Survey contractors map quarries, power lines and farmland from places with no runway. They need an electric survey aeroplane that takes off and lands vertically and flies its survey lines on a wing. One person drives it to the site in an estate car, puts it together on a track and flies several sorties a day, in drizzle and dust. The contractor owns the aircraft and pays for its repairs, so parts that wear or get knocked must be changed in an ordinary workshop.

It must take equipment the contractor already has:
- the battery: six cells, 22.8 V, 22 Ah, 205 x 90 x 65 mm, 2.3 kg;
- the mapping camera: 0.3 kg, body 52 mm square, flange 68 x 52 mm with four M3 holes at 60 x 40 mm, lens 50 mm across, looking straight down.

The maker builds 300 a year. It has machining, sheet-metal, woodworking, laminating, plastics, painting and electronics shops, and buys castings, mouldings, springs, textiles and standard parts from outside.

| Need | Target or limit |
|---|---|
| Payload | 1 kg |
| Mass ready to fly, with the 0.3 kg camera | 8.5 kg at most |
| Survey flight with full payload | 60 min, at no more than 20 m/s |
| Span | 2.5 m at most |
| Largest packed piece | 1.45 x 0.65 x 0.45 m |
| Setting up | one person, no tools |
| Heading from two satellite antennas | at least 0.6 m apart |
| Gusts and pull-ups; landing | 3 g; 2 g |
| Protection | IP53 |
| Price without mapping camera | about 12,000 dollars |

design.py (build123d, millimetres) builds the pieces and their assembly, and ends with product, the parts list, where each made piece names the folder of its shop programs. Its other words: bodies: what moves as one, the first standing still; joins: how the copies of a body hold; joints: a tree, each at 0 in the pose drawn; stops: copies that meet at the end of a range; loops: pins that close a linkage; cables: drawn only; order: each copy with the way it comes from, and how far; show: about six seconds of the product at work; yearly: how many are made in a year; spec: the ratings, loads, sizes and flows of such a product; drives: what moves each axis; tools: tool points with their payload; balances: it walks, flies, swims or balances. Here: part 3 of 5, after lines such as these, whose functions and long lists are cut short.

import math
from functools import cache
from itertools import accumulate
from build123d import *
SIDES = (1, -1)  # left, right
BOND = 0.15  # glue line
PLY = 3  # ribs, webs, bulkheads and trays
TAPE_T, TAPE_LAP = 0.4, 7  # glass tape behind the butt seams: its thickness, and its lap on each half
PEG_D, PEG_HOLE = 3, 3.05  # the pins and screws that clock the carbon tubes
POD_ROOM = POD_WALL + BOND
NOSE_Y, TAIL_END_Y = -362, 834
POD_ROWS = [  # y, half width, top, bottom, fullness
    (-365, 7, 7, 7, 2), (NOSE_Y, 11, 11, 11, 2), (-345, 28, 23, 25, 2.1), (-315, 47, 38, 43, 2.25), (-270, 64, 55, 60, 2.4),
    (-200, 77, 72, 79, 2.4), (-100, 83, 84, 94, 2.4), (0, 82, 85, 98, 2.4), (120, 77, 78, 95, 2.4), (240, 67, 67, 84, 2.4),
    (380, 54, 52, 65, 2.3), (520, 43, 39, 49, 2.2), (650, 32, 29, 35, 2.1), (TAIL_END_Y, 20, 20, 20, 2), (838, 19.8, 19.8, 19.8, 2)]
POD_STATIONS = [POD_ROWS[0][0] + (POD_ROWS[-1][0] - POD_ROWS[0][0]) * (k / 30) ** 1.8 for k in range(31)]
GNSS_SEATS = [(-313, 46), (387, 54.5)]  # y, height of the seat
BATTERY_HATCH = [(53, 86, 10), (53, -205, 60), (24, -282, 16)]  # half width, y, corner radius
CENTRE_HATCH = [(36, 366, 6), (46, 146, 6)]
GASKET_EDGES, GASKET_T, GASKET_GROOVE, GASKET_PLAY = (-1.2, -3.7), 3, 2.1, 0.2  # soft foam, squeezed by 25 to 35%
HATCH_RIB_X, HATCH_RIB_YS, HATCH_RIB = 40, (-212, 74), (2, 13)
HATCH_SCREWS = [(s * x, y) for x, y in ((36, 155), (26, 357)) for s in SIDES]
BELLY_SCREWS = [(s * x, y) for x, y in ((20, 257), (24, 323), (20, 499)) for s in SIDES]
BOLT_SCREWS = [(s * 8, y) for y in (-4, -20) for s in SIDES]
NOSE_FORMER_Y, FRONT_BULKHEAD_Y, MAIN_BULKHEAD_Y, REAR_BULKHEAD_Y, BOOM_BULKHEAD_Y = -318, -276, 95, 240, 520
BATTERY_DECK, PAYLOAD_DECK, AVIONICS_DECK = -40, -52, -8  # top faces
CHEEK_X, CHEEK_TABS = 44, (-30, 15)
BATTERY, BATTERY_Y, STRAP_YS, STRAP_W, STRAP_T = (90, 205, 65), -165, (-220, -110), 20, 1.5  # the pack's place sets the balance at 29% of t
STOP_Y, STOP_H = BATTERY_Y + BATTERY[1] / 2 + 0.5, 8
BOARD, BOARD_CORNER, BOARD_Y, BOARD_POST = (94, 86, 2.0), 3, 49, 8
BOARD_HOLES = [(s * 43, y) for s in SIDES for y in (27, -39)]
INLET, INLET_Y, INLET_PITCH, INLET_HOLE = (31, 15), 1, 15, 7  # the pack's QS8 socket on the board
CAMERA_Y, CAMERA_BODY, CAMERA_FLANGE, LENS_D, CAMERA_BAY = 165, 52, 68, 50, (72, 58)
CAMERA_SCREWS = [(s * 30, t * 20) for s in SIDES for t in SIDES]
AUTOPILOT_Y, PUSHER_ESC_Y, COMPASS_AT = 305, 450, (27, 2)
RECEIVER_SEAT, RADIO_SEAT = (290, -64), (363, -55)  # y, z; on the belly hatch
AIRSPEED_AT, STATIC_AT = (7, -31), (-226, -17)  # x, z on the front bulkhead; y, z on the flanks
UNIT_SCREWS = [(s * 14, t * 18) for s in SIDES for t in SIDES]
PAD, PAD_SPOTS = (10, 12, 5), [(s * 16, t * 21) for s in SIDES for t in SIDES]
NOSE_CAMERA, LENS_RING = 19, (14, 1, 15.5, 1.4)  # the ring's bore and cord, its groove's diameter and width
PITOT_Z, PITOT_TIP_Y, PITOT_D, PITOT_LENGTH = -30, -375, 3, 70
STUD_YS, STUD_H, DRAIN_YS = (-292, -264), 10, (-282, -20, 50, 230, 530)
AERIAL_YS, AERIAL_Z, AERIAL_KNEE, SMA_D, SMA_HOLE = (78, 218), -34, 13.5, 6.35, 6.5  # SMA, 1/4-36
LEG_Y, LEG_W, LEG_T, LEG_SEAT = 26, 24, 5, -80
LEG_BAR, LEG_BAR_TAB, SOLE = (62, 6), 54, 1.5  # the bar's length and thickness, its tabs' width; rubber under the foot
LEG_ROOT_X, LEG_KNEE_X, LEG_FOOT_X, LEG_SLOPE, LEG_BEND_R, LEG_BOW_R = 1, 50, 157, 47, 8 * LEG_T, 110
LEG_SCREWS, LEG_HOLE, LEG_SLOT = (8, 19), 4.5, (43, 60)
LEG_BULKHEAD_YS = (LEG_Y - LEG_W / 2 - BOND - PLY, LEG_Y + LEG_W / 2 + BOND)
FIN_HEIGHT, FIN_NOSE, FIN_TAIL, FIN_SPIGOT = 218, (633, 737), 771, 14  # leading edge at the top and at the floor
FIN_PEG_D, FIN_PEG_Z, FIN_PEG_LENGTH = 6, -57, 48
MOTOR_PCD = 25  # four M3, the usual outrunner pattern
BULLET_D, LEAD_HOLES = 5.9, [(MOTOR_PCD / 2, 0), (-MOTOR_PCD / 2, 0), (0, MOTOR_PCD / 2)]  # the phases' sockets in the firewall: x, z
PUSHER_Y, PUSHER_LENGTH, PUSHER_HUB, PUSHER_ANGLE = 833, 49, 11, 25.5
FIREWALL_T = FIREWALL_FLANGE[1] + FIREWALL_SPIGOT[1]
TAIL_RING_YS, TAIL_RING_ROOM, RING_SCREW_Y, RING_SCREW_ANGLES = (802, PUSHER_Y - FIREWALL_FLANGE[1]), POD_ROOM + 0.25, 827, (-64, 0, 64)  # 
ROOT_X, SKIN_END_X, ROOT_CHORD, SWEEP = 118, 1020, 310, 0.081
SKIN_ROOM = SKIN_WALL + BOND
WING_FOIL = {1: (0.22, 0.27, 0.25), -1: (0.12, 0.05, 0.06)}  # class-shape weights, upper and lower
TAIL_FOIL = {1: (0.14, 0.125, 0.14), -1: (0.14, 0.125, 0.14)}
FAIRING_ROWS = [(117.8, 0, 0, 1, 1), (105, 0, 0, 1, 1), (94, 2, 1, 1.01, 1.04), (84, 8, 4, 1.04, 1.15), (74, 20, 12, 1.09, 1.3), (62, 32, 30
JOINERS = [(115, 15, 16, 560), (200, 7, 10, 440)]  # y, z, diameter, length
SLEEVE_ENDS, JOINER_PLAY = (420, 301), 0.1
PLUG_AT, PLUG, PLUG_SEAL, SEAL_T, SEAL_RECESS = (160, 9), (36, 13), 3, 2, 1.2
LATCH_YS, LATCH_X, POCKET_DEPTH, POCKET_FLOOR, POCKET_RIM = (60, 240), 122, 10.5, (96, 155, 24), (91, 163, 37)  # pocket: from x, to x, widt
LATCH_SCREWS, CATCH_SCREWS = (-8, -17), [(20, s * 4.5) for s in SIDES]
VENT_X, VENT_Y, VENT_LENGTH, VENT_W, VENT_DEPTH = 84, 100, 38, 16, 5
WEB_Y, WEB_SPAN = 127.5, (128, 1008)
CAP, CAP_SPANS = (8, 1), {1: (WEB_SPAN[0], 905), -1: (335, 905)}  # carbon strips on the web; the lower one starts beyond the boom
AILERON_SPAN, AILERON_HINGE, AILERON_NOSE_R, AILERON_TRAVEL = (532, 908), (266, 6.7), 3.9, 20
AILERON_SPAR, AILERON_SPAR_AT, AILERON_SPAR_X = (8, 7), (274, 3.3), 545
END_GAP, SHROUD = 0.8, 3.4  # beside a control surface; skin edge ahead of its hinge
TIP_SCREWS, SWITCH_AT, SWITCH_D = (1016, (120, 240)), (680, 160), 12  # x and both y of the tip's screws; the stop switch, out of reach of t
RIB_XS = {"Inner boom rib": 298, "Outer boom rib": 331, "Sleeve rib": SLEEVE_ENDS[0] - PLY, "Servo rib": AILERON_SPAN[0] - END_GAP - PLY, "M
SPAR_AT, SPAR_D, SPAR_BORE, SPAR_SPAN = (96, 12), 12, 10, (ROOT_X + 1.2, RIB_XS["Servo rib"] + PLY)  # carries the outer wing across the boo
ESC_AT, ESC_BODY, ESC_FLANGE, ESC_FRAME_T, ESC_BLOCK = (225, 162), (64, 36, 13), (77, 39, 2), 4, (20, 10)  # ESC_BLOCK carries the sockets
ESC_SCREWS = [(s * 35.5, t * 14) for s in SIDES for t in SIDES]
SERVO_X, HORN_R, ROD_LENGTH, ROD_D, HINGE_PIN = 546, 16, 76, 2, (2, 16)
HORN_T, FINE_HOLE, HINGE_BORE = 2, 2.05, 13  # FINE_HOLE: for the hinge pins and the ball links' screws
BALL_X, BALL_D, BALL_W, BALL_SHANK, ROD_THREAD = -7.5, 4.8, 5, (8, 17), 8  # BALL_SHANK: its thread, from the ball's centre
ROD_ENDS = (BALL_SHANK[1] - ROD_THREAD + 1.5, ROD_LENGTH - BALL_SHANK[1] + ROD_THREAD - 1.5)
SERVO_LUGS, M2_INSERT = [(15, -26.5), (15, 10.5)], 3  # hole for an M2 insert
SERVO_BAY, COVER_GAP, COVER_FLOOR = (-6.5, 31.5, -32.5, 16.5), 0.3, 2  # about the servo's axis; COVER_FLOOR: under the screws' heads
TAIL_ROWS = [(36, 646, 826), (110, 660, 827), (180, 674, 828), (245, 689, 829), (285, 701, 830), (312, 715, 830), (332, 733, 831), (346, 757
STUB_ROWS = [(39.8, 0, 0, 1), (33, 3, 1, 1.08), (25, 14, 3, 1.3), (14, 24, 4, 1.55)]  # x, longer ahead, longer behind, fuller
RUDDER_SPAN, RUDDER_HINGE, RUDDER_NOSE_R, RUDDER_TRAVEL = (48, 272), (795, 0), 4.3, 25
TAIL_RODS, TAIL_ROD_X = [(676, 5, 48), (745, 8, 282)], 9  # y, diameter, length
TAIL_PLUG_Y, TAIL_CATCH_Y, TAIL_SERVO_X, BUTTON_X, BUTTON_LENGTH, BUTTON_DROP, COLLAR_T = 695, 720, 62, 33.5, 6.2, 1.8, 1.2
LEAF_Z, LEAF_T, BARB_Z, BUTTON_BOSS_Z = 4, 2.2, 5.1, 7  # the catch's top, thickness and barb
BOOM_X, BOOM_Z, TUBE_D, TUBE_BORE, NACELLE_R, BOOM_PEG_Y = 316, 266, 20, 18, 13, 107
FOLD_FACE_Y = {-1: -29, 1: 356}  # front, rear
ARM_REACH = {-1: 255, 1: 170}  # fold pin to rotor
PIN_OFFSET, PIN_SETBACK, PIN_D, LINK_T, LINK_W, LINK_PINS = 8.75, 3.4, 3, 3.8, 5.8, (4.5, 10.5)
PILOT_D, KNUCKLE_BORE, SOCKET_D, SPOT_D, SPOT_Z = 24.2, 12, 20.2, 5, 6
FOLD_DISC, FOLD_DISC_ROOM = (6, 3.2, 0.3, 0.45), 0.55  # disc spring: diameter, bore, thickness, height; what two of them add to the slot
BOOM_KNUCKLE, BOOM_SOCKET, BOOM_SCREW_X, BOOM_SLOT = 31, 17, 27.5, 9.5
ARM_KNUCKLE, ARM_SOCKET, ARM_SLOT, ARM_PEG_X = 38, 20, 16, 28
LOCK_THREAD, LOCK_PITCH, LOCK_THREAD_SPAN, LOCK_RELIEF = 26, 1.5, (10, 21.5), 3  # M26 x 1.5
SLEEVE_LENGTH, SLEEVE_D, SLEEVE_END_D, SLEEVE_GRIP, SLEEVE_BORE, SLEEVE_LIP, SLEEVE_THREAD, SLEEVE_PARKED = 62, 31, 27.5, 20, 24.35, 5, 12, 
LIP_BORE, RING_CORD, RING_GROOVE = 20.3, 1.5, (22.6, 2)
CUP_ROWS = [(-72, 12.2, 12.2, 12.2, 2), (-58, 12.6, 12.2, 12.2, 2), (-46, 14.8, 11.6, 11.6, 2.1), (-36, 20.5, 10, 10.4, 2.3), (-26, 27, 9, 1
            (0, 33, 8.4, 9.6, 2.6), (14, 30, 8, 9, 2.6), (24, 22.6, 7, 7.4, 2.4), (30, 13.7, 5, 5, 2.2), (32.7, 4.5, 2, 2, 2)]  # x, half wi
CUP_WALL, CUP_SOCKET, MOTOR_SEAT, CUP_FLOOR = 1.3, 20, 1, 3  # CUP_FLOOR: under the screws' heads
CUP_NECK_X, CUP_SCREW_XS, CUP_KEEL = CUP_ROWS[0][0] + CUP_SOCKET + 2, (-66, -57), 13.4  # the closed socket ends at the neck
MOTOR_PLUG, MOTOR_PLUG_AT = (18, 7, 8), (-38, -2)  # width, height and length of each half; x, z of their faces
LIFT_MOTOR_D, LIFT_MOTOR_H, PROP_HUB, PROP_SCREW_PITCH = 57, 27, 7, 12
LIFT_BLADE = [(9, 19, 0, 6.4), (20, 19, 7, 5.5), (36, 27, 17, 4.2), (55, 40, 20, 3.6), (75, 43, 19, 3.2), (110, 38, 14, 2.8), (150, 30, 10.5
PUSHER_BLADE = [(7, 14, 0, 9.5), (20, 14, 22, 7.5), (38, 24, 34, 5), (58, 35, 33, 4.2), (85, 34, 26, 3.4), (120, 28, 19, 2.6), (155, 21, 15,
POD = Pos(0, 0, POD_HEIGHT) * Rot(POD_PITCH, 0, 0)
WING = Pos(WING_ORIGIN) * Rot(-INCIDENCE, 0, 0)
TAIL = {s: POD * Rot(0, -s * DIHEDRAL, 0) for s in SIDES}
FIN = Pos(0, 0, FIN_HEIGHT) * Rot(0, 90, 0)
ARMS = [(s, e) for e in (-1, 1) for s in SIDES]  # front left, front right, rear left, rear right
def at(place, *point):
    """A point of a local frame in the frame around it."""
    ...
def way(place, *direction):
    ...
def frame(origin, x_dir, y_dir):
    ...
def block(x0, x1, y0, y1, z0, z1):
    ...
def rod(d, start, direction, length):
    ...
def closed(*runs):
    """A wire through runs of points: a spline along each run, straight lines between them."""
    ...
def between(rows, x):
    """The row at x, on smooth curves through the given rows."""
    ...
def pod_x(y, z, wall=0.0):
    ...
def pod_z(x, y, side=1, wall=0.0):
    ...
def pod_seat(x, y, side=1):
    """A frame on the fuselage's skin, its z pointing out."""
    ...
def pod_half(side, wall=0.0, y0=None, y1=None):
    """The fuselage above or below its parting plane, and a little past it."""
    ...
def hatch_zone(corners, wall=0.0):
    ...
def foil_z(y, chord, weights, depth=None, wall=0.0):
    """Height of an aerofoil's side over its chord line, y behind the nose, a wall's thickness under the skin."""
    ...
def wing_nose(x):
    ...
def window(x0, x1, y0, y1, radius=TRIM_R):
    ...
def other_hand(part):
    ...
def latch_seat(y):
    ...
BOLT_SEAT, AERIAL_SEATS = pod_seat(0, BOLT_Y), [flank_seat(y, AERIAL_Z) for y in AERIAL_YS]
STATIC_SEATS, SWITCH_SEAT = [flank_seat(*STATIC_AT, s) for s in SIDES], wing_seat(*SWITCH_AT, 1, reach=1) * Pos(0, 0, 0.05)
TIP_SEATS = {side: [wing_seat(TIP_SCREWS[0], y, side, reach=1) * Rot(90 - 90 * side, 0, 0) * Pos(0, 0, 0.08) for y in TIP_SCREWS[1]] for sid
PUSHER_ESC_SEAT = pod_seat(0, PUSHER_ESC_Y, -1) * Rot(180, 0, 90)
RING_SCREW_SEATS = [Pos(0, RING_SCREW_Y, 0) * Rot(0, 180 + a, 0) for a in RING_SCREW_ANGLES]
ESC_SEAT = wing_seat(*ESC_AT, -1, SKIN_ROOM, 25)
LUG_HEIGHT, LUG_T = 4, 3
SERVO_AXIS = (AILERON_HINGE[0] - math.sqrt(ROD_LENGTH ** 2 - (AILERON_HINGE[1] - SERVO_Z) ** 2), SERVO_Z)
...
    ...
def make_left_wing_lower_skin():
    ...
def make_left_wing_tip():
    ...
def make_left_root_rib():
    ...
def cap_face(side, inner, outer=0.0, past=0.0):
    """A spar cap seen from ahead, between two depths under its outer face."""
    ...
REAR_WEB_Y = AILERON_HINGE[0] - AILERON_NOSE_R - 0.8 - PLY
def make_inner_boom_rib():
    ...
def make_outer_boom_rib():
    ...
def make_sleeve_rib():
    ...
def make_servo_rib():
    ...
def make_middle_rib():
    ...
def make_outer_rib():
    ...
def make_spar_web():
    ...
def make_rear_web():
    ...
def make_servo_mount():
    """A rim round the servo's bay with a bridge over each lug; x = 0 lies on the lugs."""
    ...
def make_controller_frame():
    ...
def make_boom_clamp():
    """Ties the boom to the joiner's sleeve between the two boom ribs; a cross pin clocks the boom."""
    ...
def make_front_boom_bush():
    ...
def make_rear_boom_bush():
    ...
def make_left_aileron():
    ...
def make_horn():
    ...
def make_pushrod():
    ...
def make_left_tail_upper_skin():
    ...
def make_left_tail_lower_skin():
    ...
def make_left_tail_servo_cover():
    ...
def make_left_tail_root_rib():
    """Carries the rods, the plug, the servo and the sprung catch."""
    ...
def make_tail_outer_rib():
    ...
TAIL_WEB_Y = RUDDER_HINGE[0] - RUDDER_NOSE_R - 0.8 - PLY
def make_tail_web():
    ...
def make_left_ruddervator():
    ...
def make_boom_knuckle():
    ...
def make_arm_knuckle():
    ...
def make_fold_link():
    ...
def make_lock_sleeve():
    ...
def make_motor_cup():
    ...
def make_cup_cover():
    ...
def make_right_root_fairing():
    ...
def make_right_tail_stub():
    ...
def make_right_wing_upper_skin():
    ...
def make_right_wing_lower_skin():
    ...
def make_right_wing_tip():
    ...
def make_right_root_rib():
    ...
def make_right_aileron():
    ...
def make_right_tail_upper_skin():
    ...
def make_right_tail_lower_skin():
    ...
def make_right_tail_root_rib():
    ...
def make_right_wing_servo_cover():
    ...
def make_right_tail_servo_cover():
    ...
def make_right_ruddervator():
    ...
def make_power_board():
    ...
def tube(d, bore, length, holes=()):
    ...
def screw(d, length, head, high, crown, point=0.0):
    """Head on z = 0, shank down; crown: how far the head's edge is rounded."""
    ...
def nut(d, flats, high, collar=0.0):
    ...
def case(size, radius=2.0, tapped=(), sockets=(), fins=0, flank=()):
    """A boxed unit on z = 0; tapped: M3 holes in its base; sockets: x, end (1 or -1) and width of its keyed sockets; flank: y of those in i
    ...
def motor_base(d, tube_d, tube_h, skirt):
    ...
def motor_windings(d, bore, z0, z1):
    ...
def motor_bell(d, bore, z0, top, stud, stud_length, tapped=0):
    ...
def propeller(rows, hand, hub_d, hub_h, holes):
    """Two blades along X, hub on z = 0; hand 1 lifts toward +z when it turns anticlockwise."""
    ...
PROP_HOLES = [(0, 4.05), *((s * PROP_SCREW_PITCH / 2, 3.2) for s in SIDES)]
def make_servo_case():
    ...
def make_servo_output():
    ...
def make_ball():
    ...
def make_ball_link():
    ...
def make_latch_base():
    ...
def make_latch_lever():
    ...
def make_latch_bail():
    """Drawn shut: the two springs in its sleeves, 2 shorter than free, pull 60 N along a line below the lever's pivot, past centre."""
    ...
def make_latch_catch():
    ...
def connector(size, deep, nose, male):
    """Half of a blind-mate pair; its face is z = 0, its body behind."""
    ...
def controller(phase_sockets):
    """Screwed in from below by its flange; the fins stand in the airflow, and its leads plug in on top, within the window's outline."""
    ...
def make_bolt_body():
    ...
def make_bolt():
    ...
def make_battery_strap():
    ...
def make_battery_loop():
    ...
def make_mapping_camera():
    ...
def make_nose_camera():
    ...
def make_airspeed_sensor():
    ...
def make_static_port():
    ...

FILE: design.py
def make_stop_switch():
    with BuildPart() as switch:
        add([rod(SWITCH_D + 2, (0, 0, 0), (0, 0, 1), 1.5), rod(SWITCH_D - 3, (0, 0, 1.5), (0, 0, 1), 1.5), rod(SWITCH_D, (0, 0, 0), (0, 0, -1), 16)])
        add(block(-2.3, 2.3, -4, 4, -16, -13), mode=Mode.SUBTRACT)
    return switch.part


def make_gimbal_stud():
    with BuildPart() as stud:
        add([nut(4, 7, STUD_H), rod(4, (0, 0, -8), (0, 0, 1), 11)])
    return stud.part


def bullet(male):
    with BuildPart() as half:  # an insulated 4 mm contact with a sprung pin; its face is z = 0, its body behind
        add(rod(BULLET_D, (0, 0, 0), (0, 0, -1), 8 if male else FIREWALL_T + 1))
        add(rod(4.04 if male else 4, (0, 0, 0), (0, 0, 1 if male else -1), 7), mode=Mode.ADD if male else Mode.SUBTRACT)
    return half.part


def make_fold_spring():
    d, bore, thick, high = FOLD_DISC
    with BuildPart() as disc:
        with BuildSketch(Plane.XZ):
            Polygon((d / 2, 0), (d / 2, thick), (bore / 2, high), (bore / 2, high - thick), align=None)
        revolve(axis=Axis.Z)
    return disc.part


def make_seam_tape():
    """Laid wet along the inside of the lower shell's rim; the upper shell closes over its other half."""
    rows, zs = [*((y, POD_ROOM) for y in POD_STATIONS[4:-1]), (TAIL_RING_YS[0] - 0.5, TAIL_RING_ROOM)], [TAPE_LAP * k / 2 for k in range(-2, 3)]
    with BuildPart() as tape:
        add(Solid.make_loft([closed([(pod_x(y, abs(z), wall), y, z) for z in zs], [(pod_x(y, abs(z), wall + TAPE_T), y, z) for z in zs[::-1]]) for y, wall in rows]))
    return tape.part


def nose_tape(rows, foil):
    """Laid wet round the inside of a leading edge; rows: x, nose, tail."""
    def bend(x, nose, tail, wall):
        flanks = [[(x, nose + y, s * foil_z(y, tail - nose, foil[s], wall=wall)) for y in (TAPE_LAP, TAPE_LAP - 1.5, TAPE_LAP - 3)] for s in SIDES]
        return [*flanks[0], (x, nose + wall + 1.4, (flanks[0][-1][2] + flanks[1][-1][2]) / 2), *flanks[1][::-1]]

    return Solid.make_loft([closed(bend(*row, SKIN_ROOM), bend(*row, SKIN_ROOM + TAPE_T)[::-1]) for row in rows])


@cache
def make_left_wing_tape():
    with BuildPart() as tape:
        add(Pos(0, 0, BOND) * nose_tape([(x, wing_nose(x) + 0.25, ROOT_CHORD) for x in (WEB_SPAN[0], sum(WEB_SPAN) / 2, WEB_SPAN[1])], WING_FOIL))
        add(block(BOOM_X - NACELLE_R - 1, BOOM_X + NACELLE_R + 1, 0, 50, -20, 2), mode=Mode.SUBTRACT)
    return tape.part


def make_tail_tape():
    x0, x1 = RUDDER_SPAN
    with BuildPart() as tape:
        add(nose_tape([(x, *between(TAIL_ROWS, x)) for x in (x0 + (x1 - x0) * k / 6 for k in range(7))], TAIL_FOIL))
    return tape.part


def make_fin_tape():
    with BuildPart() as tape:
        add(nose_tape([(x, fin_nose(x) + 0.15, FIN_TAIL) for x in (FIN_SPIGOT + 1, 75, 135, FIN_HEIGHT - 25)], TAIL_FOIL))
    return tape.part


def spar_cap(side):
    with BuildPart() as strip:
        extrude(Plane.XZ * cap_face(side, CAP[1]), CAP[0] / 2, both=True)
    return strip.part


def make_antenna_socket():
    with BuildPart() as socket:
        add([rod(SMA_D, (0, 0, 0), (0, 0, 1), 12), rod(10, (0, 0, -2), (0, 0, 1), 2), rod(4, (0, 0, -6), (0, 0, 1), 4)])
    return socket.part


def make_gnss_antenna():
    with BuildPart() as post:
        with BuildSketch(Plane.XZ):
            Polygon((SMA_D / 2, 0), (14.4, 0), (14.4, 2), (13.3, 5), (13.3, 17), (12.4, 17.3), (12.4, 18), (12.7, 18.3), (12.3, 58.5), (11, 60), (0, 60), (0, 11), (SMA_D / 2, 11), align=None)
        revolve(axis=Axis.Z)
    return post.part


def make_link_antenna():
    with BuildPart() as whip:  # screwed on along -z; its knee lets the rod hang plumb
        with BuildSketch(Plane.XZ):
            Polygon((-6, 0), (-6, 4.5), (-4, 5.5), (14, 5.5), (15, 6.8), (120, 5.8), (160, 4.6), (164, 3.6), (164, 0), align=None, rotation=AERIAL_KNEE)
        revolve(axis=Axis((0, 0, 0), way(Rot(0, -AERIAL_KNEE, 0), 1, 0, 0)))
        add(rod(9.5, (0, 0, -8), (0, 0, 1), 8))
        add(rod(SMA_D, (0, 0, -8), (0, 0, 1), 6), mode=Mode.SUBTRACT)
    return whip.part


def hatch_gasket(corners):
    with BuildPart() as tape:
        add(gasket_track(corners))
        add(hatch_zone(corners, POD_ROOM + GASKET_GROOVE - GASKET_T), mode=Mode.INTERSECT)
    return tape.part


def make_outlet_filter():
    ends = (TAIL_RING_YS[0] - 36, TAIL_END_Y + 2)
    with BuildPart() as patch:  # stuck over the air outlet
        add(Solid.extrude(Pos(0, 0, -8) * air_outlet(3), (0, 0, -25)) & pod_half(-1, -0.45, *ends))
        add(pod_half(-1, -0.05, *ends), mode=Mode.SUBTRACT)
    return patch.part


def make_inlet_filter():
    with BuildPart() as patch:  # stuck over the mouth of a cooling inlet
        add(block(-7, 7, -0.2, 0.2, 0, 3.7))
    return patch.part


def make_drain_plug():
    with BuildPart() as plug:  # pulled after a wet flight
        add([rod(6, (0, 0, 0), (0, 0, 1), 1.2), rod(3.1, (0, 0, 0), (0, 0, -1), 3)])
    return plug.part


def make_foot():
    with BuildPart() as shoe:  # covers the leg's cut end, which stands on z = 0
        add(block(-LEG_T / 2 - 0.8, LEG_T / 2 + 0.8, -LEG_W / 2, LEG_W / 2, -SOLE, 6))
        fillet(shoe.edges().filter_by(Axis.Y).group_by(Axis.Z)[0], 1)
        add(block(-LEG_T / 2 + 0.1, LEG_T / 2 - 0.1, -LEG_W, LEG_W, 0, 7), mode=Mode.SUBTRACT)
    return shoe.part


def make_root_gasket():
    with BuildPart() as gasket:
        with BuildSketch():
            Rectangle(PLUG[0] + 2 * PLUG_SEAL, PLUG[1] + 2 * PLUG_SEAL)
            Rectangle(PLUG[0] + 0.2, PLUG[1] + 0.2, mode=Mode.SUBTRACT)
        extrude(amount=-SEAL_T)
    return gasket.part


def grommet(hole, bore, length, flange):
    with BuildPart() as sleeve:  # flange on z = 0, sleeve down
        add([rod(flange, (0, 0, 0), (0, 0, 1), 1), rod(hole + 0.1, (0, 0, 0), (0, 0, -1), length)])
        Cylinder(bore / 2, 3 * length, mode=Mode.SUBTRACT)
    return sleeve.part


def o_ring(bore, cord):
    with BuildPart() as ring:
        Torus((bore + cord) / 2, cord / 2)
    return ring.part


# ================================================================ Where things are
def handed(s, place, flip="x"):
    """The place on side s of what lies at place on the left; flip: the piece's own axis that changes sign."""
    if s > 0:
        return place
    x, y = (Vector(-v.X, v.Y, v.Z) * (-1 if flip == name else 1) for name, v in (("x", way(place, 1, 0, 0)), ("y", way(place, 0, 1, 0))))
    return frame((-place.position.X, place.position.Y, place.position.Z), x, y)


def pair(place, flip="x", middle=0.0):
    """Left and right place of a piece that is symmetric across flip; middle: where that plane lies on its z."""
    return [handed(s, place * Pos(0, 0, middle), flip) * Pos(0, 0, -middle) for s in SIDES]


def pairs(places, flip="x"):
    return [p for place in places for p in pair(place, flip)]


ALONG_X, ALONG_Y, UPRIGHT, FLIP = Location(Plane.YZ), Rot(-90, 0, 0), Location(Plane.XZ), Rot(180, 0, 0)
BOOM_END = {e: FOLD_FACE_Y[e] - e * (BOOM_KNUCKLE - BOOM_SOCKET) for e in (-1, 1)}
FOLD_PIN = [Vector(s * (BOOM_X + PIN_OFFSET), FOLD_FACE_Y[e] - e * PIN_SETBACK, BOOM_Z) for s, e in ARMS]
BOOM_KNUCKLES = [frame((s * BOOM_X, FOLD_FACE_Y[e], BOOM_Z), (0, -e, 0), (s, 0, 0)) for s, e in ARMS]
ARM_FRAMES = [frame(pin + Vector(s * PIN_SETBACK, e * PIN_OFFSET, 0), (s, 0, 0), (0, -e, 0)) for pin, (s, e) in zip(FOLD_PIN, ARMS)]
CUPS = [Pos(arm.position) * Rot(0, 0, 90 - 90 * s) * Pos(ARM_REACH[e] - PIN_SETBACK, 0, 0) for arm, (s, e) in zip(ARM_FRAMES, ARMS)]
MOTORS = [cup * Pos(0, 0, MOTOR_SEAT) for cup in CUPS]
PROPS = [motor * Pos(0, 0, LIFT_MOTOR_H) for motor in MOTORS]
ARM_TUBE = {e: ARM_REACH[e] - PIN_SETBACK + CUP_ROWS[0][0] + CUP_SOCKET - ARM_KNUCKLE + ARM_SOCKET for e in (-1, 1)}
ARM_STOCKS = [Pos(arm.position) * Rot(0, 0, 90 - 90 * s) * Pos(ARM_KNUCKLE - ARM_SOCKET, 0, 0) * ALONG_X for arm, (s, e) in zip(ARM_FRAMES, ARMS)]
MOTOR_PLUGS = [cup * Pos(MOTOR_PLUG_AT[0], 0, MOTOR_PLUG_AT[1]) * ALONG_X for cup in CUPS]
FIREWALL = POD * frame((0, PUSHER_Y, 0), (0, -1, 0), (1, 0, 0))
BULLETS = [FIREWALL * Pos(FIREWALL_T + 1, x, z) * ALONG_X for x, z in LEAD_HOLES]
PUSHER = POD * Pos(0, PUSHER_Y, 0) * ALONG_Y * Rot(0, 0, 45)
PUSHER_PROP = POD * Pos(0, PUSHER_Y + PUSHER_LENGTH, 0) * ALONG_Y * Rot(0, 0, PUSHER_ANGLE - 90)
NOSE = POD * Pos(0, NOSE_Y - BOND, 0) * Rot(90, 0, 0)
LATCHES = pairs([WING * latch_seat(y) * Pos(LATCH_X, 0, 0) * Rot(0, 0, 180) for y in LATCH_YS], "y")
SERVOS = [WING * SERVO, TAIL[1] * TAIL_SERVO]
OUTPUTS = [WING * Pos(SERVO_X, *SERVO_AXIS), TAIL[1] * TAIL_SERVO]
HINGES = [WING * Pos(SERVO_X, *AILERON_HINGE), TAIL[1] * Pos(TAIL_SERVO_X, *RUDDER_HINGE)]
RODS = [frame(at(o, BALL_X, 0, -HORN_R), way(o, 1, 0, 0), (h.position - o.position).normalized()) for o, h in zip(OUTPUTS, HINGES)]
BALLS = [r * end for r in RODS for end in (Pos(), Pos(0, ROD_LENGTH, 0) * FLIP)]
WING_PLUG, TAIL_PLUG = WING * Pos(FAIRING_ROWS[0][0], *PLUG_AT), TAIL[1] * Pos(STUB_ROWS[0][0], TAIL_PLUG_Y, 0)

AERIALS = [POD * seat * Pos(0, 0, -POD_ROOM - 0.05) for seat in AERIAL_SEATS]
AVIONICS, UNDER_TRAY = POD * Pos(0, 0, AVIONICS_DECK), POD * Pos(0, 0, AVIONICS_DECK - PLY)
BOARD_PLACE = POD * Pos(0, BOARD_Y, BATTERY_DECK + BOARD_POST)
BATTERY_SOCKET = BOARD_PLACE * Pos(0, INLET_Y, BOARD[2] + 18)
HATCH_SEATS, BELLY_SEATS = [POD * pod_seat(x, y) for x, y in HATCH_SCREWS], [POD * pod_seat(x, y, -1) for x, y in BELLY_SCREWS]
STUD_SEATS, CONTROLLER_SEATS = [POD * pod_seat(0, y, -1) for y in STUD_YS], [*pair(WING * ESC_SEAT, "y"), POD * PUSHER_ESC_SEAT]
CAMERA = POD * Pos(0, CAMERA_Y, PAYLOAD_DECK)
DRAINS = [*(POD * pod_seat(0, y, -1) * Pos(0, 0, 0.03) for y in DRAIN_YS), *pair(WING * Pos(92, 70, -11.9) * FLIP)]
INLETS = pair(WING * Pos(VENT_X, VENT_Y + VENT_LENGTH - 0.25, 25.8))
BOOM_SLOT_Y, BOOM_SLOT_LENGTH = 167, 70


def bolt_screw(x, y):
    p = at(BOLT_SEAT, x, y, 0)
    return POD * BOLT_SEAT * Pos(x, y, (pod_z(p.X, p.Y) - p.Z) * way(BOLT_SEAT, 0, 0, 1).Z + 0.08)


def ring_screw(seat):
    x = abs(way(seat, 0, 0, between(POD_ROWS, RING_SCREW_Y)[0]).X)
    return POD * seat * Pos(0, 0, math.hypot(x, pod_z(x, RING_SCREW_Y, -1)) + 0.15)


def make_boom():
    holes = [rod(PEG_HOLE, (0, -12, z), (0, 1, 0), 24) for z in (BOOM_SCREW_X - BOOM_KNUCKLE + BOOM_SOCKET, BOOM_END[1] - BOOM_END[-1] - BOOM_SCREW_X + BOOM_KNUCKLE - BOOM_SOCKET)]
    leads = Pos(0, 0, BOOM_SLOT_Y - BOOM_END[-1]) * Solid.extrude(Plane.XZ * window(-4, 4, -BOOM_SLOT_LENGTH / 2, BOOM_SLOT_LENGTH / 2, 3.9), (0, -12, 0))
    return tube(TUBE_D, TUBE_BORE, BOOM_END[1] - BOOM_END[-1], [*holes, leads, rod(PEG_HOLE, (-12, 0, BOOM_PEG_Y - BOOM_END[-1]), (1, 0, 0), 24)])


def arm_tube(length):
    """Its holes lie in one plane, and set the rotor's axis parallel to the fold's."""
    cup = [rod(PEG_HOLE, (0, -12, length + x - CUP_ROWS[0][0] - CUP_SOCKET), (0, 1, 0), 6) for x in CUP_SCREW_XS]
    return tube(TUBE_D, TUBE_BORE, length, [*cup, rod(PEG_HOLE, (0, -12, ARM_PEG_X - ARM_KNUCKLE + ARM_SOCKET), (0, 1, 0), 24)])


def insert(d, length):
    with BuildPart() as bush:
        add(rod(d + 1, (0, 0, 0), (0, 0, -1), length) - rod(d, (0, 0, 0), (0, 0, -1), length))
    return bush.part


def copies(piece, places):
    return [place * piece for place in places]


if __name__ == "__main__":
    button_screw, tapping_screw, dowel = screw(3, 6, 5.7, 1.65, 1.4), screw(2.2, 6.5, 4.2, 1.8, 0.8, 1.76), tube(PIN_D, 0, 12)
    assembly = Compound(children=[
        POD * make_upper_shell(),  # Upper shell-1
        POD * make_lower_shell(),  # Lower shell-1
        POD * make_battery_hatch(),  # Battery hatch-1
        POD * make_centre_hatch(),  # Centre hatch-1
        POD * make_belly_hatch(),  # Belly hatch-1
        POD * make_battery_hatch_frame(),  # Battery hatch frame-1
        POD * make_centre_hatch_frame(),  # Centre hatch frame-1
        POD * make_belly_hatch_frame(),  # Belly hatch frame-1
        *copies(make_seam_tape(), pair(POD, "z")),  # Seam tape
        POD * hatch_gasket(BATTERY_HATCH),  # Battery hatch gasket-1
        POD * hatch_gasket(CENTRE_HATCH),  # Centre hatch gasket-1
        *copies(make_hatch_rib(), [POD * Location(Plane.YZ.offset(s * HATCH_RIB_X - HATCH_RIB[0] / 2)) for s in SIDES]),  # Hatch rib
        POD * make_bolt_pad(),  # Bolt pad-1
        POD * make_hatch_tongue(),  # Hatch tongue-1
        FIN * make_fin_root(),  # Fin root-1
        FIN * make_left_fin_skin(),  # Left fin skin-1
        FIN * make_right_fin_skin(),  # Right fin skin-1
        FIN * make_fin_tape(),  # Fin tape-1
        POD * make_front_tail_former(),  # Front tail former-1
        POD * make_rear_tail_former(),  # Rear tail former-1
        POD * make_tail_ring(),  # Tail ring-1
        POD * Pos(0, NOSE_FORMER_Y + PLY, 0) * UPRIGHT * make_nose_former(),  # Nose former-1
        POD * Pos(0, FRONT_BULKHEAD_Y + PLY, 0) * UPRIGHT * make_front_bulkhead(),  # Front bulkhead-1
        POD * Pos(0, MAIN_BULKHEAD_Y + PLY, 0) * UPRIGHT * make_main_bulkhead(),  # Main bulkhead-1
        POD * Pos(0, REAR_BULKHEAD_Y + PLY, 0) * UPRIGHT * make_rear_bulkhead(),  # Rear bulkhead-1
        POD * Pos(0, BOOM_BULKHEAD_Y + PLY, 0) * UPRIGHT * make_boom_bulkhead(),  # Boom bulkhead-1
        POD * Pos(0, LEG_BULKHEAD_YS[0] + PLY, 0) * UPRIGHT * make_front_leg_bulkhead(),  # Front leg bulkhead-1
        POD * Pos(0, LEG_BULKHEAD_YS[1] + PLY, 0) * UPRIGHT * make_leg_bulkhead(),  # Leg bulkhead-1
        POD * Pos(0, STOP_Y + PLY, BATTERY_DECK) * UPRIGHT * make_battery_stop(),  # Battery stop-1
        POD * Pos(0, 0, BATTERY_DECK - PLY) * make_battery_tray(),  # Battery tray-1
        UNDER_TRAY * make_avionics_tray(),  # Avionics tray-1
        *copies(make_spar_cheek(), pair(POD * Pos(CHEEK_X, 0, 0) * ALONG_X, "z", PLY / 2)),  # Spar cheek
        CAMERA * Pos(0, 0, -PLY) * make_payload_plate(),  # Payload plate-1
        *copies(make_leg(), pair(POD * Pos(0, LEG_Y, 0), "y")),  # Leg
        *copies(make_foot(), pair(POD * Pos(LEG_FOOT_X, LEG_Y, leg_line()[-1][1]))),  # Foot
        POD * Pos(0, LEG_Y, LEG_SEAT + LEG_T) * make_leg_bar(),  # Leg bar-1
        *copies(screw(4, 10, 7.6, 2.2, 1.9), [POD * Pos(s * x, LEG_Y, LEG_SEAT) * FLIP for s in SIDES for x in LEG_SCREWS]),  # Leg screw
        POD * Pos(0, TAIL_RODS[0][0], FIN_PEG_Z) * tube(FIN_PEG_D, 4, FIN_PEG_LENGTH),  # Fin peg-1
        *copies(insert(3, 4), [p * Pos(0, 0, -1.7) for p in HATCH_SEATS]),  # Hatch insert
        *copies(tube(6, 3.2, 0.5), [p * Pos(0, 0, 0.03) for p in HATCH_SEATS]),  # Sealing washer
        *copies(button_screw, [p * Pos(0, 0, 0.53) for p in HATCH_SEATS]),  # Hatch screw
        *copies(insert(3, 4), [p * Pos(0, 0, -1.7) for p in BELLY_SEATS]),  # Belly insert
        *copies(button_screw, [p * Pos(0, 0, 0.03) for p in BELLY_SEATS]),  # Belly screw
        POD * BOLT_SEAT * make_bolt_body(),  # Hatch bolt body-1
        POD * BOLT_SEAT * make_bolt(),  # Hatch bolt-1
        *copies(screw(2, 10, 4, 1.6, 0.9), [bolt_screw(x, y) for x, y in BOLT_SCREWS]),  # Hatch bolt screw
        NOSE * make_camera_bezel(),  # Camera bezel-1
        NOSE * make_nose_camera(),  # Nose camera-1
        NOSE * Pos(0, 0, LENS_RING[3] / 2) * o_ring(*LENS_RING[:2]),  # Lens ring-1
        POD * Pos(0, PITOT_TIP_Y, PITOT_Z) * ALONG_Y * tube(PITOT_D, 1.5, PITOT_LENGTH),  # Pitot tube-1
        POD * Pos(AIRSPEED_AT[0], FRONT_BULKHEAD_Y, AIRSPEED_AT[1]) * UPRIGHT * make_airspeed_sensor(),  # Airspeed sensor-1
        *copies(make_static_port(), [POD * seat for seat in STATIC_SEATS]),  # Static port
        *copies(make_stop_switch(), pair(WING * SWITCH_SEAT)),  # Stop switch
        *copies(nut(SWITCH_D, 14, 2), pair(WING * SWITCH_SEAT * Pos(0, 0, -SKIN_ROOM - 2.1))),  # Switch nut
        *copies(make_gimbal_stud(), STUD_SEATS),  # Gimbal stud
        *copies(nut(4, 7, 3.2), [p * Pos(0, 0, -POD_ROOM - 3.3) for p in STUD_SEATS]),  # Gimbal nut
        *copies(make_antenna_socket(), [*(POD * Pos(0, y, z - POD_ROOM) for y, z in GNSS_SEATS), *AERIALS]),  # Antenna socket
        *copies(nut(SMA_D, 8, 1.6), [POD * seat for seat in AERIAL_SEATS]),  # Antenna nut
        *copies(make_gnss_antenna(), [POD * Pos(0, y, z) for y, z in GNSS_SEATS]),  # GNSS antenna
        *copies(make_link_antenna(), [a * Pos(0, 0, 14) for a in AERIALS]),  # Link antenna
        POD * Pos(0, BATTERY_Y, BATTERY_DECK) * case(BATTERY, 5),  # Battery-1
        *copies(make_battery_strap(), [POD * Pos(0, y, BATTERY_DECK) for y in STRAP_YS]),  # Battery strap
        POD * Pos(0, BATTERY_Y, BATTERY_DECK) * make_battery_loop(),  # Battery loop-1
        BATTERY_SOCKET * connector(INLET, 18, 8, False),  # Battery socket-1
        BATTERY_SOCKET * Rot(0, 180, 0) * connector(INLET, 16, 8, True),  # Battery plug-1
        BOARD_PLACE * make_power_board(),  # Power board-1
        *copies(nut(3, 5.5, BOARD_POST), [BOARD_PLACE * Pos(x, y, -BOARD_POST) for x, y in BOARD_HOLES]),  # Standoff
        *copies(screw(3, 5, 5.7, 1.65, 1.4), [BOARD_PLACE * Pos(x, y, BOARD[2]) for x, y in BOARD_HOLES]),  # Board screw
        *copies(button_screw, [BOARD_PLACE * Pos(x, y, -BOARD_POST - PLY) * FLIP for x, y in BOARD_HOLES]),  # Standoff screw
        CAMERA * make_mapping_camera(),  # Mapping camera-1
        POD * make_bay_cover(),  # Bay cover-1
        POD * make_outlet_filter(),  # Outlet filter-1
        *copies(make_inlet_filter(), INLETS),  # Inlet filter
        *copies(make_drain_plug(), DRAINS),  # Drain plug
        *copies(screw(3, 8, 5.7, 1.65, 1.4), [CAMERA * Pos(x, y, -PLY - 3 - COVER_FLOOR) * FLIP for x, y in CAMERA_SCREWS]),  # Camera screw
        POD * Pos(0, *RECEIVER_SEAT) * case((44, 50, 14), 3, UNIT_SCREWS, [(s * 13, -1, 7) for s in SIDES], flank=[0]),  # RTK receiver-1
        POD * Pos(0, *RADIO_SEAT) * case((48, 64, 22), 3, UNIT_SCREWS, [(x, -1, 5) for x in (-18, -12, -6, 16)], 9, [-24]),  # Radio-1
        *copies(button_screw, [POD * Pos(x, y, z - COVER_FLOOR) * FLIP for x, y, z in unit_posts()]),  # Unit screw
        *copies(case(PAD, 1), [AVIONICS * Pos(x, AUTOPILOT_Y + y, 0) for x, y in PAD_SPOTS]),  # Damper
        AVIONICS * Pos(0, AUTOPILOT_Y, PAD[2]) * case((45, 82, 18), 4, sockets=[(x, end, 9) for x in (-13, 0, 13) for end in SIDES], flank=[-15, 34]),  # Autopilot-1
        POD * Pos(COMPASS_AT[0], NOSE_FORMER_Y + PLY, COMPASS_AT[1]) * ALONG_Y * case((20, 20, 7), 2, sockets=[(0, -1, 8)]),  # Compass-1
        CONTROLLER_SEATS[2] * controller([0]),  # Pusher controller-1
        FIREWALL * make_firewall(),  # Firewall-1
        *copies(screw(3, 10, 5.7, 1.65, 1.4), [ring_screw(seat) for seat in RING_SCREW_SEATS]),  # Firewall screw
        *copies(bullet(False), BULLETS),  # Phase socket
        *copies(bullet(True), [p * FLIP for p in BULLETS]),  # Phase plug
        PUSHER * motor_base(36, 14, PUSHER_LENGTH - 6, 0),  # Pusher base-1
        PUSHER * motor_windings(35, 14, 7, PUSHER_LENGTH - 7),  # Pusher windings-1
        PUSHER * motor_bell(42, 35.6, 5, PUSHER_LENGTH, 6, 23),  # Pusher bell-1
        *copies(screw(3, 14, 5.5, 3, 0.3), [PUSHER * Rot(0, 0, 90 * k) * Pos(MOTOR_PCD / 2, 0, -FIREWALL_T) * FLIP for k in range(4)]),  # Pusher screw
        PUSHER_PROP * Pos(0, 0, PUSHER_HUB) * FLIP * propeller(PUSHER_BLADE, 1, 22, PUSHER_HUB, [(0, 6.05)]),  # Pusher propeller-1
        PUSHER_PROP * Pos(0, 0, PUSHER_HUB) * tube(12, 6.4, 1.6),  # Pusher washer-1
        PUSHER_PROP * Pos(0, 0, PUSHER_HUB + 1.6) * nut(6, 10, 5.2, 1.8),  # Pusher nut-1
        WING * Pos(-JOINERS[0][3] / 2, *JOINERS[0][:2]) * ALONG_X * tube(JOINERS[0][2] - JOINER_PLAY, 13, JOINERS[0][3]),  # Main joiner-1
        WING * Pos(-JOINERS[1][3] / 2, *JOINERS[1][:2]) * ALONG_X * tube(JOINERS[1][2] - JOINER_PLAY, 8, JOINERS[1][3]),  # Rear joiner-1
        WING * make_left_root_fairing(),  # Left root fairing-1
        WING * make_right_root_fairing(),  # Right root fairing-1
        TAIL[1] * make_left_tail_stub(),  # Left tail stub-1
        TAIL[-1] * make_right_tail_stub(),  # Right tail stub-1
        WING * make_left_wing_upper_skin(),  # Left wing upper skin-1
        WING * make_right_wing_upper_skin(),  # Right wing upper skin-1
        WING * make_left_wing_lower_skin(),  # Left wing lower skin-1
        WING * make_right_wing_lower_skin(),  # Right wing lower skin-1
        WING * make_left_wing_tape(),  # Left wing tape-1
        WING * other_hand(make_left_wing_tape()),  # Right wing tape-1
        WING * make_left_wing_tip(),  # Left wing tip-1
        WING * make_right_wing_tip(),  # Right wing tip-1
        *copies(tapping_screw, pairs([WING * p for side in SIDES for p in TIP_SEATS[side]])),  # Tip screw
        WING * make_left_root_rib(),  # Left root rib-1
        WING * make_right_root_rib(),  # Right root rib-1
        WING * make_left_aileron(),  # Left aileron-1
        WING * make_right_aileron(),  # Right aileron-1
        *copies(tube(*AILERON_SPAR, AILERON_SPAN[1] - AILERON_SPAR_X), pair(WING * Pos(AILERON_SPAR_X, *AILERON_SPAR_AT) * ALONG_X)),  # Aileron spar
        TAIL[1] * make_left_tail_upper_skin(),  # Left tail upper skin-1
        TAIL[-1] * make_right_tail_upper_skin(),  # Right tail upper skin-1
        TAIL[1] * make_left_tail_lower_skin(),  # Left tail lower skin-1
        TAIL[-1] * make_right_tail_lower_skin(),  # Right tail lower skin-1
        *copies(make_tail_tape(), pair(TAIL[1], "z")),  # Tail tape
        TAIL[1] * make_left_tail_root_rib(),  # Left tail root rib-1
        TAIL[-1] * make_right_tail_root_rib(),  # Right tail root rib-1
        TAIL[1] * make_left_ruddervator(),  # Left ruddervator-1
        TAIL[-1] * make_right_ruddervator(),  # Right ruddervator-1
        *copies(make_inner_boom_rib(), pair(WING * Pos(RIB_XS["Inner boom rib"], 0, 0) * ALONG_X, "z", PLY / 2)),  # Inner boom rib
        *copies(make_outer_boom_rib(), pair(WING * Pos(RIB_XS["Outer boom rib"], 0, 0) * ALONG_X, "z", PLY / 2)),  # Outer boom rib
        *copies(make_sleeve_rib(), pair(WING * Pos(RIB_XS["Sleeve rib"], 0, 0) * ALONG_X, "z", PLY / 2)),  # Sleeve rib
        *copies(make_servo_rib(), pair(WING * Pos(RIB_XS["Servo rib"], 0, 0) * ALONG_X, "z", PLY / 2)),  # Servo rib
        *copies(make_middle_rib(), pair(WING * Pos(RIB_XS["Middle rib"], 0, 0) * ALONG_X, "z", PLY / 2)),  # Middle rib
        *copies(make_outer_rib(), pair(WING * Pos(RIB_XS["Outer rib"], 0, 0) * ALONG_X, "z", PLY / 2)),  # Outer rib
        *copies(make_spar_web(), pair(WING * Pos(0, WEB_Y + PLY, 0) * UPRIGHT, "z", PLY / 2)),  # Spar web
        *copies(spar_cap(1), pair(WING * Pos(0, WEB_Y + PLY / 2, 0), "y")),  # Upper spar cap
        *copies(spar_cap(-1), pair(WING * Pos(0, WEB_Y + PLY / 2, 0), "y")),  # Lower spar cap
        *copies(make_rear_web(), pair(WING * Pos(0, REAR_WEB_Y + PLY, 0) * UPRIGHT, "z", PLY / 2)),  # Rear web
        *copies(tube(JOINERS[0][2] + 2, JOINERS[0][2], SLEEVE_ENDS[0] - ROOT_X), pair(WING * Pos(ROOT_X, *JOINERS[0][:2]) * ALONG_X)),  # Main sleeve
        *copies(tube(JOINERS[1][2] + 2, JOINERS[1][2], SLEEVE_ENDS[1] - ROOT_X), pair(WING * Pos(ROOT_X, *JOINERS[1][:2]) * ALONG_X)),  # Rear sleeve
        *copies(tube(SPAR_D, SPAR_BORE, SPAR_SPAN[1] - SPAR_SPAN[0]), pair(WING * Pos(SPAR_SPAN[0], *SPAR_AT) * ALONG_X)),  # Wing spar
        *copies(make_boom_clamp(), [WING, WING * Pos(-2 * BOOM_X, 0, 0)]),  # Boom clamp
        *copies(make_front_boom_bush(), [WING, WING * Pos(-2 * BOOM_X, 0, 0)]),  # Front boom bush
        *copies(make_rear_boom_bush(), pair(Pos(BOOM_X, FOLD_FACE_Y[1] - BOOM_KNUCKLE, BOOM_Z) * Rot(90, 0, 0))),  # Rear boom bush
        *copies(make_boom(), pair(Pos(BOOM_X, BOOM_END[-1], BOOM_Z) * ALONG_Y)),  # Boom
        *copies(tube(PEG_D, 0, 22), pair(Pos(BOOM_X - 11, BOOM_PEG_Y, BOOM_Z) * ALONG_X)),  # Boom pin
        *copies(make_controller_frame(), CONTROLLER_SEATS[:2]),  # Controller frame
        *copies(insert(2, 3), [p * Pos(x, y, 0) * FLIP for p in CONTROLLER_SEATS for x, y in ESC_SCREWS]),  # Controller insert
        *copies(screw(2, 5, 4, 1.6, 0.9), [p * Pos(x, y, -ESC_FLANGE[2]) * FLIP for p in CONTROLLER_SEATS for x, y in ESC_SCREWS]),  # Controller screw
        *copies(controller([-9, 9]), CONTROLLER_SEATS[:2]),  # Wing controller
        *copies(connector(PLUG, 12, 7, False), pair(WING_PLUG * ALONG_X)),  # Wing socket
        *copies(connector(PLUG, 12, 7, True), pair(WING_PLUG * Pos(0.1, 0, 0) * ALONG_X * Rot(0, 180, 0))),  # Wing plug
        *copies(make_root_gasket(), pair(WING * Pos(ROOT_X + SEAL_RECESS, *PLUG_AT) * ALONG_X)),  # Root gasket
        *copies(make_latch_base(), LATCHES),  # Latch base
        *copies(make_latch_lever(), LATCHES),  # Latch lever
        *copies(make_latch_bail(), LATCHES),  # Latch bail
        *copies(make_latch_catch(), LATCHES),  # Latch catch
        *copies(tapping_screw, [p * Pos(x, 0, 1) for p in LATCHES for x in LATCH_SCREWS]),  # Latch screw
        *copies(tapping_screw, [p * Pos(x, y, 0.8) for p in LATCHES for x, y in CATCH_SCREWS]),  # Catch screw
        *copies(make_servo_mount(), pair(WING * SERVO * Pos(SERVO_LUGS[0][0], 0, 0))),  # Servo mount
        WING * make_left_wing_servo_cover(),  # Left wing servo cover-1
        WING * make_right_wing_servo_cover(),  # Right wing servo cover-1
        TAIL[1] * make_left_tail_servo_cover(),  # Left tail servo cover-1
        TAIL[-1] * make_right_tail_servo_cover(),  # Right tail servo cover-1
        *copies(make_servo_case(), pairs(SERVOS, "z")),  # Servo
        *copies(make_servo_output(), pairs(OUTPUTS, "y")),  # Servo output
        *copies(insert(2, 3), pairs([p * Pos(x, y, LUG_T / 2) * FLIP for p in SERVOS for x, y in SERVO_LUGS])),  # Servo insert
        *copies(screw(2, 8, 4, 1.6, 0.9), pairs([p * Pos(x, y, -LUG_T / 2 - COVER_FLOOR) * FLIP for p in SERVOS for x, y in SERVO_LUGS])),  # Servo screw
        *copies(make_pushrod(), pairs(RODS, "z")),  # Pushrod
        *copies(make_ball_link(), pairs(BALLS, "z")),  # Ball link
        *copies(make_ball(), pairs(BALLS, "z")),  # Ball
        *copies(screw(2, 10, 4, 1.6, 0.9), pairs([p * Pos(BALL_W / 2 + HORN_T, 0, 0) * ALONG_X for p in BALLS])),  # Ball screw
        *copies(nut(2, 4, 1.6), pairs([p * Pos(-BALL_W / 2 - 1.6, 0, 0) * ALONG_X for p in BALLS])),  # Ball nut
        *copies(make_horn(), [p for h in HINGES for p in pair(h * Pos(-5, 0, 0) * ALONG_X, "z", 1)]),  # Horn
        *copies(tube(HINGE_PIN[0], 0, HINGE_PIN[1]), pairs([p * Pos(x, *hinge) * ALONG_X for p, span, hinge in ((WING, AILERON_SPAN, AILERON_HINGE), (TAIL[1], RUDDER_SPAN, RUDDER_HINGE)) for x in (span[0] - END_GAP - PLY, span[1] + END_GAP + PLY - HINGE_PIN[1])])),  # Hinge pin
        *copies(make_tail_outer_rib(), pair(TAIL[1] * Pos(RUDDER_SPAN[1] + END_GAP, 0, 0) * ALONG_X, "z", PLY / 2)),  # Tail outer rib
        *copies(make_tail_web(), pair(TAIL[1] * Pos(0, TAIL_WEB_Y + PLY, 0) * UPRIGHT, "z", PLY / 2)),  # Tail web
        *copies(tube(TAIL_RODS[0][1], 0, TAIL_RODS[0][2]), pair(TAIL[1] * Pos(TAIL_ROD_X, TAIL_RODS[0][0], 0) * ALONG_X)),  # Tail pin
        *copies(tube(TAIL_RODS[1][1], 6, TAIL_RODS[1][2]), pair(TAIL[1] * Pos(TAIL_ROD_X, TAIL_RODS[1][0], 0) * ALONG_X)),  # Tail spar
        *copies(connector((10, 5), 6, 4, False), pair(TAIL_PLUG * ALONG_X)),  # Tail socket
        *copies(connector((10, 5), 6, 4, True), pair(TAIL_PLUG * Pos(0.1, 0, 0) * ALONG_X * Rot(0, 180, 0))),  # Tail plug
        *copies(make_tail_button(), pair(TAIL[1] * Pos(BUTTON_X, TAIL_CATCH_Y, BARB_Z + 0.05))),  # Tail button
        *copies(make_button_collar(), pair(TAIL[1] * Pos(BUTTON_X, TAIL_CATCH_Y, BARB_Z + 0.05 + BUTTON_LENGTH))),  # Button collar
        *copies(make_boom_knuckle(), BOOM_KNUCKLES),  # Boom knuckle
        *copies(screw(3, 5, 5.7, 1.65, 1.4), [k * Rot(a, 0, 0) * Pos(BOOM_SCREW_X, 0, LOCK_THREAD / 2) for k in BOOM_KNUCKLES for a in (0, 180)]),  # Knuckle screw
        *copies(dowel, [Pos(pin) * Pos(0, 0, -6) for pin in FOLD_PIN]),  # Fold pin
        *copies(make_fold_spring(), [k * Pos(PIN_SETBACK, PIN_OFFSET, n * FOLD_DISC[2] - LINK_T / 2 - FOLD_DISC_ROOM - 0.08) for k in BOOM_KNUCKLES for n in range(2)]),  # Fold spring
        *copies(make_arm_knuckle(), ARM_FRAMES),  # Arm knuckle
        *copies(grommet(KNUCKLE_BORE, 9, BOOM_KNUCKLE - BOOM_SOCKET - 0.3, 16), [p * Pos(BOOM_KNUCKLE - BOOM_SOCKET, 0, 0) * ALONG_X for p in BOOM_KNUCKLES]),  # Boom grommet
        *copies(grommet(KNUCKLE_BORE, 9, ARM_KNUCKLE - ARM_SOCKET - 0.3, 16), [p * Pos(ARM_KNUCKLE - ARM_SOCKET, 0, 0) * ALONG_X for p in ARM_FRAMES]),  # Arm grommet
        *copies(make_fold_link(), [a * Pos(0, PIN_OFFSET, -LINK_T / 2) for a in ARM_FRAMES]),  # Fold link
        *copies(dowel, [a * Pos(x, PIN_OFFSET, -6) for a in ARM_FRAMES for x in LINK_PINS]),  # Link pin
        *copies(tube(PEG_D, 0, 24), [a * Pos(ARM_PEG_X, 0, -12) for a in ARM_FRAMES]),  # Arm pin
        *copies(make_lock_sleeve(), [a * Pos(SLEEVE_PARKED, 0, 0) for a in ARM_FRAMES]),  # Lock sleeve
        *copies(o_ring(TUBE_D, RING_CORD), [a * Pos(SLEEVE_PARKED + SLEEVE_LENGTH - SLEEVE_LIP / 2, 0, 0) * ALONG_X for a in ARM_FRAMES]),  # Sleeve ring
        *copies(arm_tube(ARM_TUBE[-1]), ARM_STOCKS[:2]),  # Front arm
        *copies(arm_tube(ARM_TUBE[1]), ARM_STOCKS[2:]),  # Rear arm
        *copies(make_motor_cup(), CUPS),  # Motor cup
        *copies(make_cup_cover(), CUPS),  # Cup cover
        *copies(screw(3, 5, 5.7, 1.65, 1.4), [cup * Pos(x, 0, -CUP_KEEL) * FLIP for cup in CUPS for x in CUP_SCREW_XS]),  # Cup screw
        *copies(connector(MOTOR_PLUG[:2], MOTOR_PLUG[2], 5, False), MOTOR_PLUGS),  # Motor socket

        *copies(connector(MOTOR_PLUG[:2], MOTOR_PLUG[2], 5, True), [p * Rot(0, 180, 0) for p in MOTOR_PLUGS]),  # Motor plug
        *copies(motor_base(LIFT_MOTOR_D, 18, LIFT_MOTOR_H - 6, 8), [m * Rot(0, 0, 45) for m in MOTORS]),  # Lift motor base
        *copies(motor_windings(50, 18, 8, LIFT_MOTOR_H - 6), MOTORS),  # Lift motor windings
        *copies(motor_bell(LIFT_MOTOR_D - 2, 50.6, 12.5, LIFT_MOTOR_H, 4, 5, 2), MOTORS),  # Lift motor bell
        *copies(screw(3, 6, 5.5, 3, 0.3), [m * Rot(0, 0, 45 + 90 * k) * Pos(MOTOR_PCD / 2, 0, -CUP_FLOOR) * FLIP for m in MOTORS for k in range(4)]),  # Motor screw
        *copies(propeller(LIFT_BLADE, -1, 24, PROP_HUB, PROP_HOLES), [PROPS[0], PROPS[3]]),  # Clockwise propeller
        *copies(propeller(LIFT_BLADE, 1, 24, PROP_HUB, PROP_HOLES), [PROPS[1], PROPS[2]]),  # Anticlockwise propeller
        *copies(tube(20, 0, 2, [rod(d, (x, 0, 0), (0, 0, 1), 2) for x, d in PROP_HOLES]), [p * Pos(0, 0, PROP_HUB) for p in PROPS]),  # Propeller plate
        *copies(screw(3, 12, 5.7, 1.65, 1.4), [p * Pos(s * PROP_SCREW_PITCH / 2, 0, PROP_HUB + 2) for p in PROPS for s in SIDES]),  # Propeller screw
    ])


# ================================================================ The product
GREY, DARK = "#c3c7cc paint", "#74777c anodised"
HANDS = ("Left", "Right")
pieces, joins = {}, []


def made(material, finish, *names):
    pieces.update({n: {"folder": n.lower().replace(" ", "_"), "material": material, "finish": finish} for n in names})


def both(*names):
    return [f"{hand} {n}" for n in names for hand in HANDS]


def bought(name, what, material=None, finish=None, grams=None, **more):
    pieces[name] = {"bought": what, **{k: v for k, v in (("material", material), ("finish", finish), ("grams", grams)) if v}, **more}


def thread(d, pitch, start, end, male=False):
    return {"male": male, "d": d, "pitch": pitch, "from": list(start), "to": list(end)}


def carbon(name, d, bore, length, finish="black plastic", work=""):
    stock = f"tube {d} x {bore}" if bore else f"rod {d}"
    bought(name, f"carbon fibre {stock}, cut to {length:.0f}{work}", "carbon fibre epoxy", finish, round(math.pi / 4 * (d * d - bore * bore) * length * 0.00155, 1))


def ids(name, *numbers):
    return [f"{name}-{k}" for k in numbers]


def count(name, n):
    return ids(name, *range(1, n + 1))


def join(kind, first, *others):
    joins.extend([first, other, kind] for other in others)


made("ABS", GREY, "Upper shell", "Lower shell", "Battery hatch", "Centre hatch", *both("wing upper skin", "wing lower skin", "tail upper skin", "tail lower skin", "fin skin"))
made("aluminium A356", GREY, "Motor cup")
made("PA6-GF30", GREY, "Cup cover")
made("PA12", GREY, "Belly hatch", "Bay cover", "Fin root", "Front boom bush", "Rear boom bush", *both("root fairing", "tail stub", "wing tip", "aileron", "ruddervator", "root rib", "tail root rib", "wing servo cover", "tail servo cover"))
made("ABS", "grey plastic", "Battery hatch frame")
made("PA12", "grey plastic", "Centre hatch frame", "Belly hatch frame", "Bolt pad", "Hatch tongue", "Front tail former", "Rear tail former", "Tail ring", "Boom clamp", "Servo mount")
made("PA12", "black plastic", "Camera bezel", "Tail button", "Button collar")
made("plywood", "plywood", "Nose former", "Front bulkhead", "Main bulkhead", "Rear bulkhead", "Boom bulkhead", "Front leg bulkhead", "Leg bulkhead", "Battery stop", "Battery tray", "Avionics tray", "Spar cheek", *RIB_XS, "Spar web", "Rear web", "Tail outer rib", "Tail web")
made("ABS", "black plastic", "Horn", "Controller frame", "Hatch rib")
made("stainless steel 304", "stainless steel", "Pushrod")
made("aluminium 7075-T6", GREY, "Leg")
made("aluminium 7075-T6", "black anodised", "Leg bar")
made("stainless steel 420", "stainless steel", "Fold link")
made("aluminium 6061-T6", "black anodised", "Payload plate", "Firewall")
made("aluminium 6061-T6", DARK, "Boom knuckle", "Lock sleeve")
made("aluminium 6061-T6", "#c3c7cc anodised", "Arm knuckle")
made("FR4", "green", "Power board")
pieces["Payload plate"]["threads"] = [thread(3, 0.5, (x, y, PLY), (x, y, 0)) for x, y in CAMERA_SCREWS]
pieces["Boom knuckle"]["threads"] = [thread(LOCK_THREAD, LOCK_PITCH, (LOCK_THREAD_SPAN[0], 0, 0), (LOCK_THREAD_SPAN[1], 0, 0), True), *(thread(3, 0.5, (BOOM_SCREW_X, 0, s * 13), (BOOM_SCREW_X, 0, s * 10)) for s in SIDES)]
pieces["Leg bar"]["threads"] = [thread(4, 0.7, (s * x, 0, 0), (s * x, 0, LEG_BAR[1])) for s in SIDES for x in LEG_SCREWS]
pieces["Firewall"]["threads"] = [thread(3, 0.5, start, start + direction * 8) for start, direction, _ in firewall_holes()[1]]
pieces["Motor cup"]["threads"] = [thread(3, 0.5, (x, 0, -CUP_KEEL), (x, 0, -TUBE_D / 2)) for x in CUP_SCREW_XS]
pieces["Pushrod"]["threads"] = [thread(ROD_D, 0.4, (0, y, 0), (0, y + s * ROD_THREAD, 0), True) for y, s in zip(ROD_ENDS, SIDES)]
pieces["Lock sleeve"]["threads"] = [thread(LOCK_THREAD, LOCK_PITCH, (0, 0, 0), (SLEEVE_THREAD, 0, 0))]

for name, what in {"Leg screw": "ISO7380 M4x10", "Hatch insert": "INSERT M3x4", "Belly insert": "INSERT M3x4", "Belly screw": "ISO7380 M3x6", "Gimbal nut": "ISO4032 M4", "Board screw": "ISO7380 M3x5",
                   "Standoff screw": "ISO7380 M3x6", "Camera screw": "ISO7380 M3x8", "Unit screw": "ISO7380 M3x6", "Pusher screw": "ISO4762 M3x14", "Pusher washer": "ISO7089 M6", "Pusher nut": "ISO7040 M6",
                   "Latch screw": "TAPPING 2.2x6.5", "Catch screw": "TAPPING 2.2x6.5", "Tip screw": "TAPPING 2.2x6.5", "Servo screw": "ISO7045 M2x8", "Hinge pin": "ISO2338 2x16", "Knuckle screw": "ISO7380 M3x5", "Cup screw": "ISO7380 M3x5",
                   "Sleeve ring": "ORING 20x1.5", "Lens ring": "ORING 14x1", "Motor screw": "ISO4762 M3x6", "Servo insert": "INSERT M2x3", "Firewall screw": "ISO7380 M3x10", "Boom pin": "ISO2338 3x22",
                   "Arm pin": "ISO2338 3x24", "Controller insert": "INSERT M2x3", "Controller screw": "ISO7045 M2x5", "Ball screw": "ISO7045 M2x10", "Ball nut": "ISO4032 M2"}.items():
    bought(name, what)
bought("Hatch screw", "ISO7380 M3x6", finish="stainless steel")
bought("Hatch bolt screw", "ISO7045 M2x10", finish="stainless steel")
for name in ("Fold pin", "Link pin"):
    bought(name, "hardened dowel pin ISO 8734, 3 m6 x 12", "hardened stainless steel 420", "stainless steel", 0.7)
bought("Fold spring", "disc spring DIN 2093, 6 x 3.2 x 0.3, 0.45 high, 120 N", "stainless spring steel 301", "stainless steel", 0.05, flexible=True)
bought("Gimbal stud", f"spacer M4 male and female, hexagon 7, {STUD_H} long", "aluminium", "black anodised", 1.2, threads=[thread(4, 0.7, (0, 0, -8), (0, 0, 0), True)])
bought("Propeller screw", "ISO7380 M3x12", finish="blackened steel")
bought("Standoff", "brass spacer, tapped M3 through, hexagon 5.5, 8 long", "brass", "brass", 1.3, threads=[thread(3, 0.5, (0, 0, 0), (0, 0, BOARD_POST))])
for name, (_, _, d, length), bore in zip(("Main joiner", "Rear joiner"), JOINERS, (13, 8)):
    carbon(name, d, bore, length, work=f", ground to {d - JOINER_PLAY} h8 to slide in its sleeves")
carbon("Main sleeve", JOINERS[0][2] + 2, JOINERS[0][2], SLEEVE_ENDS[0] - ROOT_X, work=", mandrel-wrapped bore H9")
carbon("Rear sleeve", JOINERS[1][2] + 2, JOINERS[1][2], SLEEVE_ENDS[1] - ROOT_X, work=", mandrel-wrapped bore H9")
carbon("Wing spar", SPAR_D, SPAR_BORE, SPAR_SPAN[1] - SPAR_SPAN[0])
carbon("Boom", TUBE_D, TUBE_BORE, BOOM_END[1] - BOOM_END[-1], GREY, ", slotted and jig-drilled")
carbon("Front arm", TUBE_D, TUBE_BORE, ARM_TUBE[-1], GREY, ", jig-drilled")
carbon("Rear arm", TUBE_D, TUBE_BORE, ARM_TUBE[1], GREY, ", jig-drilled")
carbon("Tail pin", TAIL_RODS[0][1], 0, TAIL_RODS[0][2])
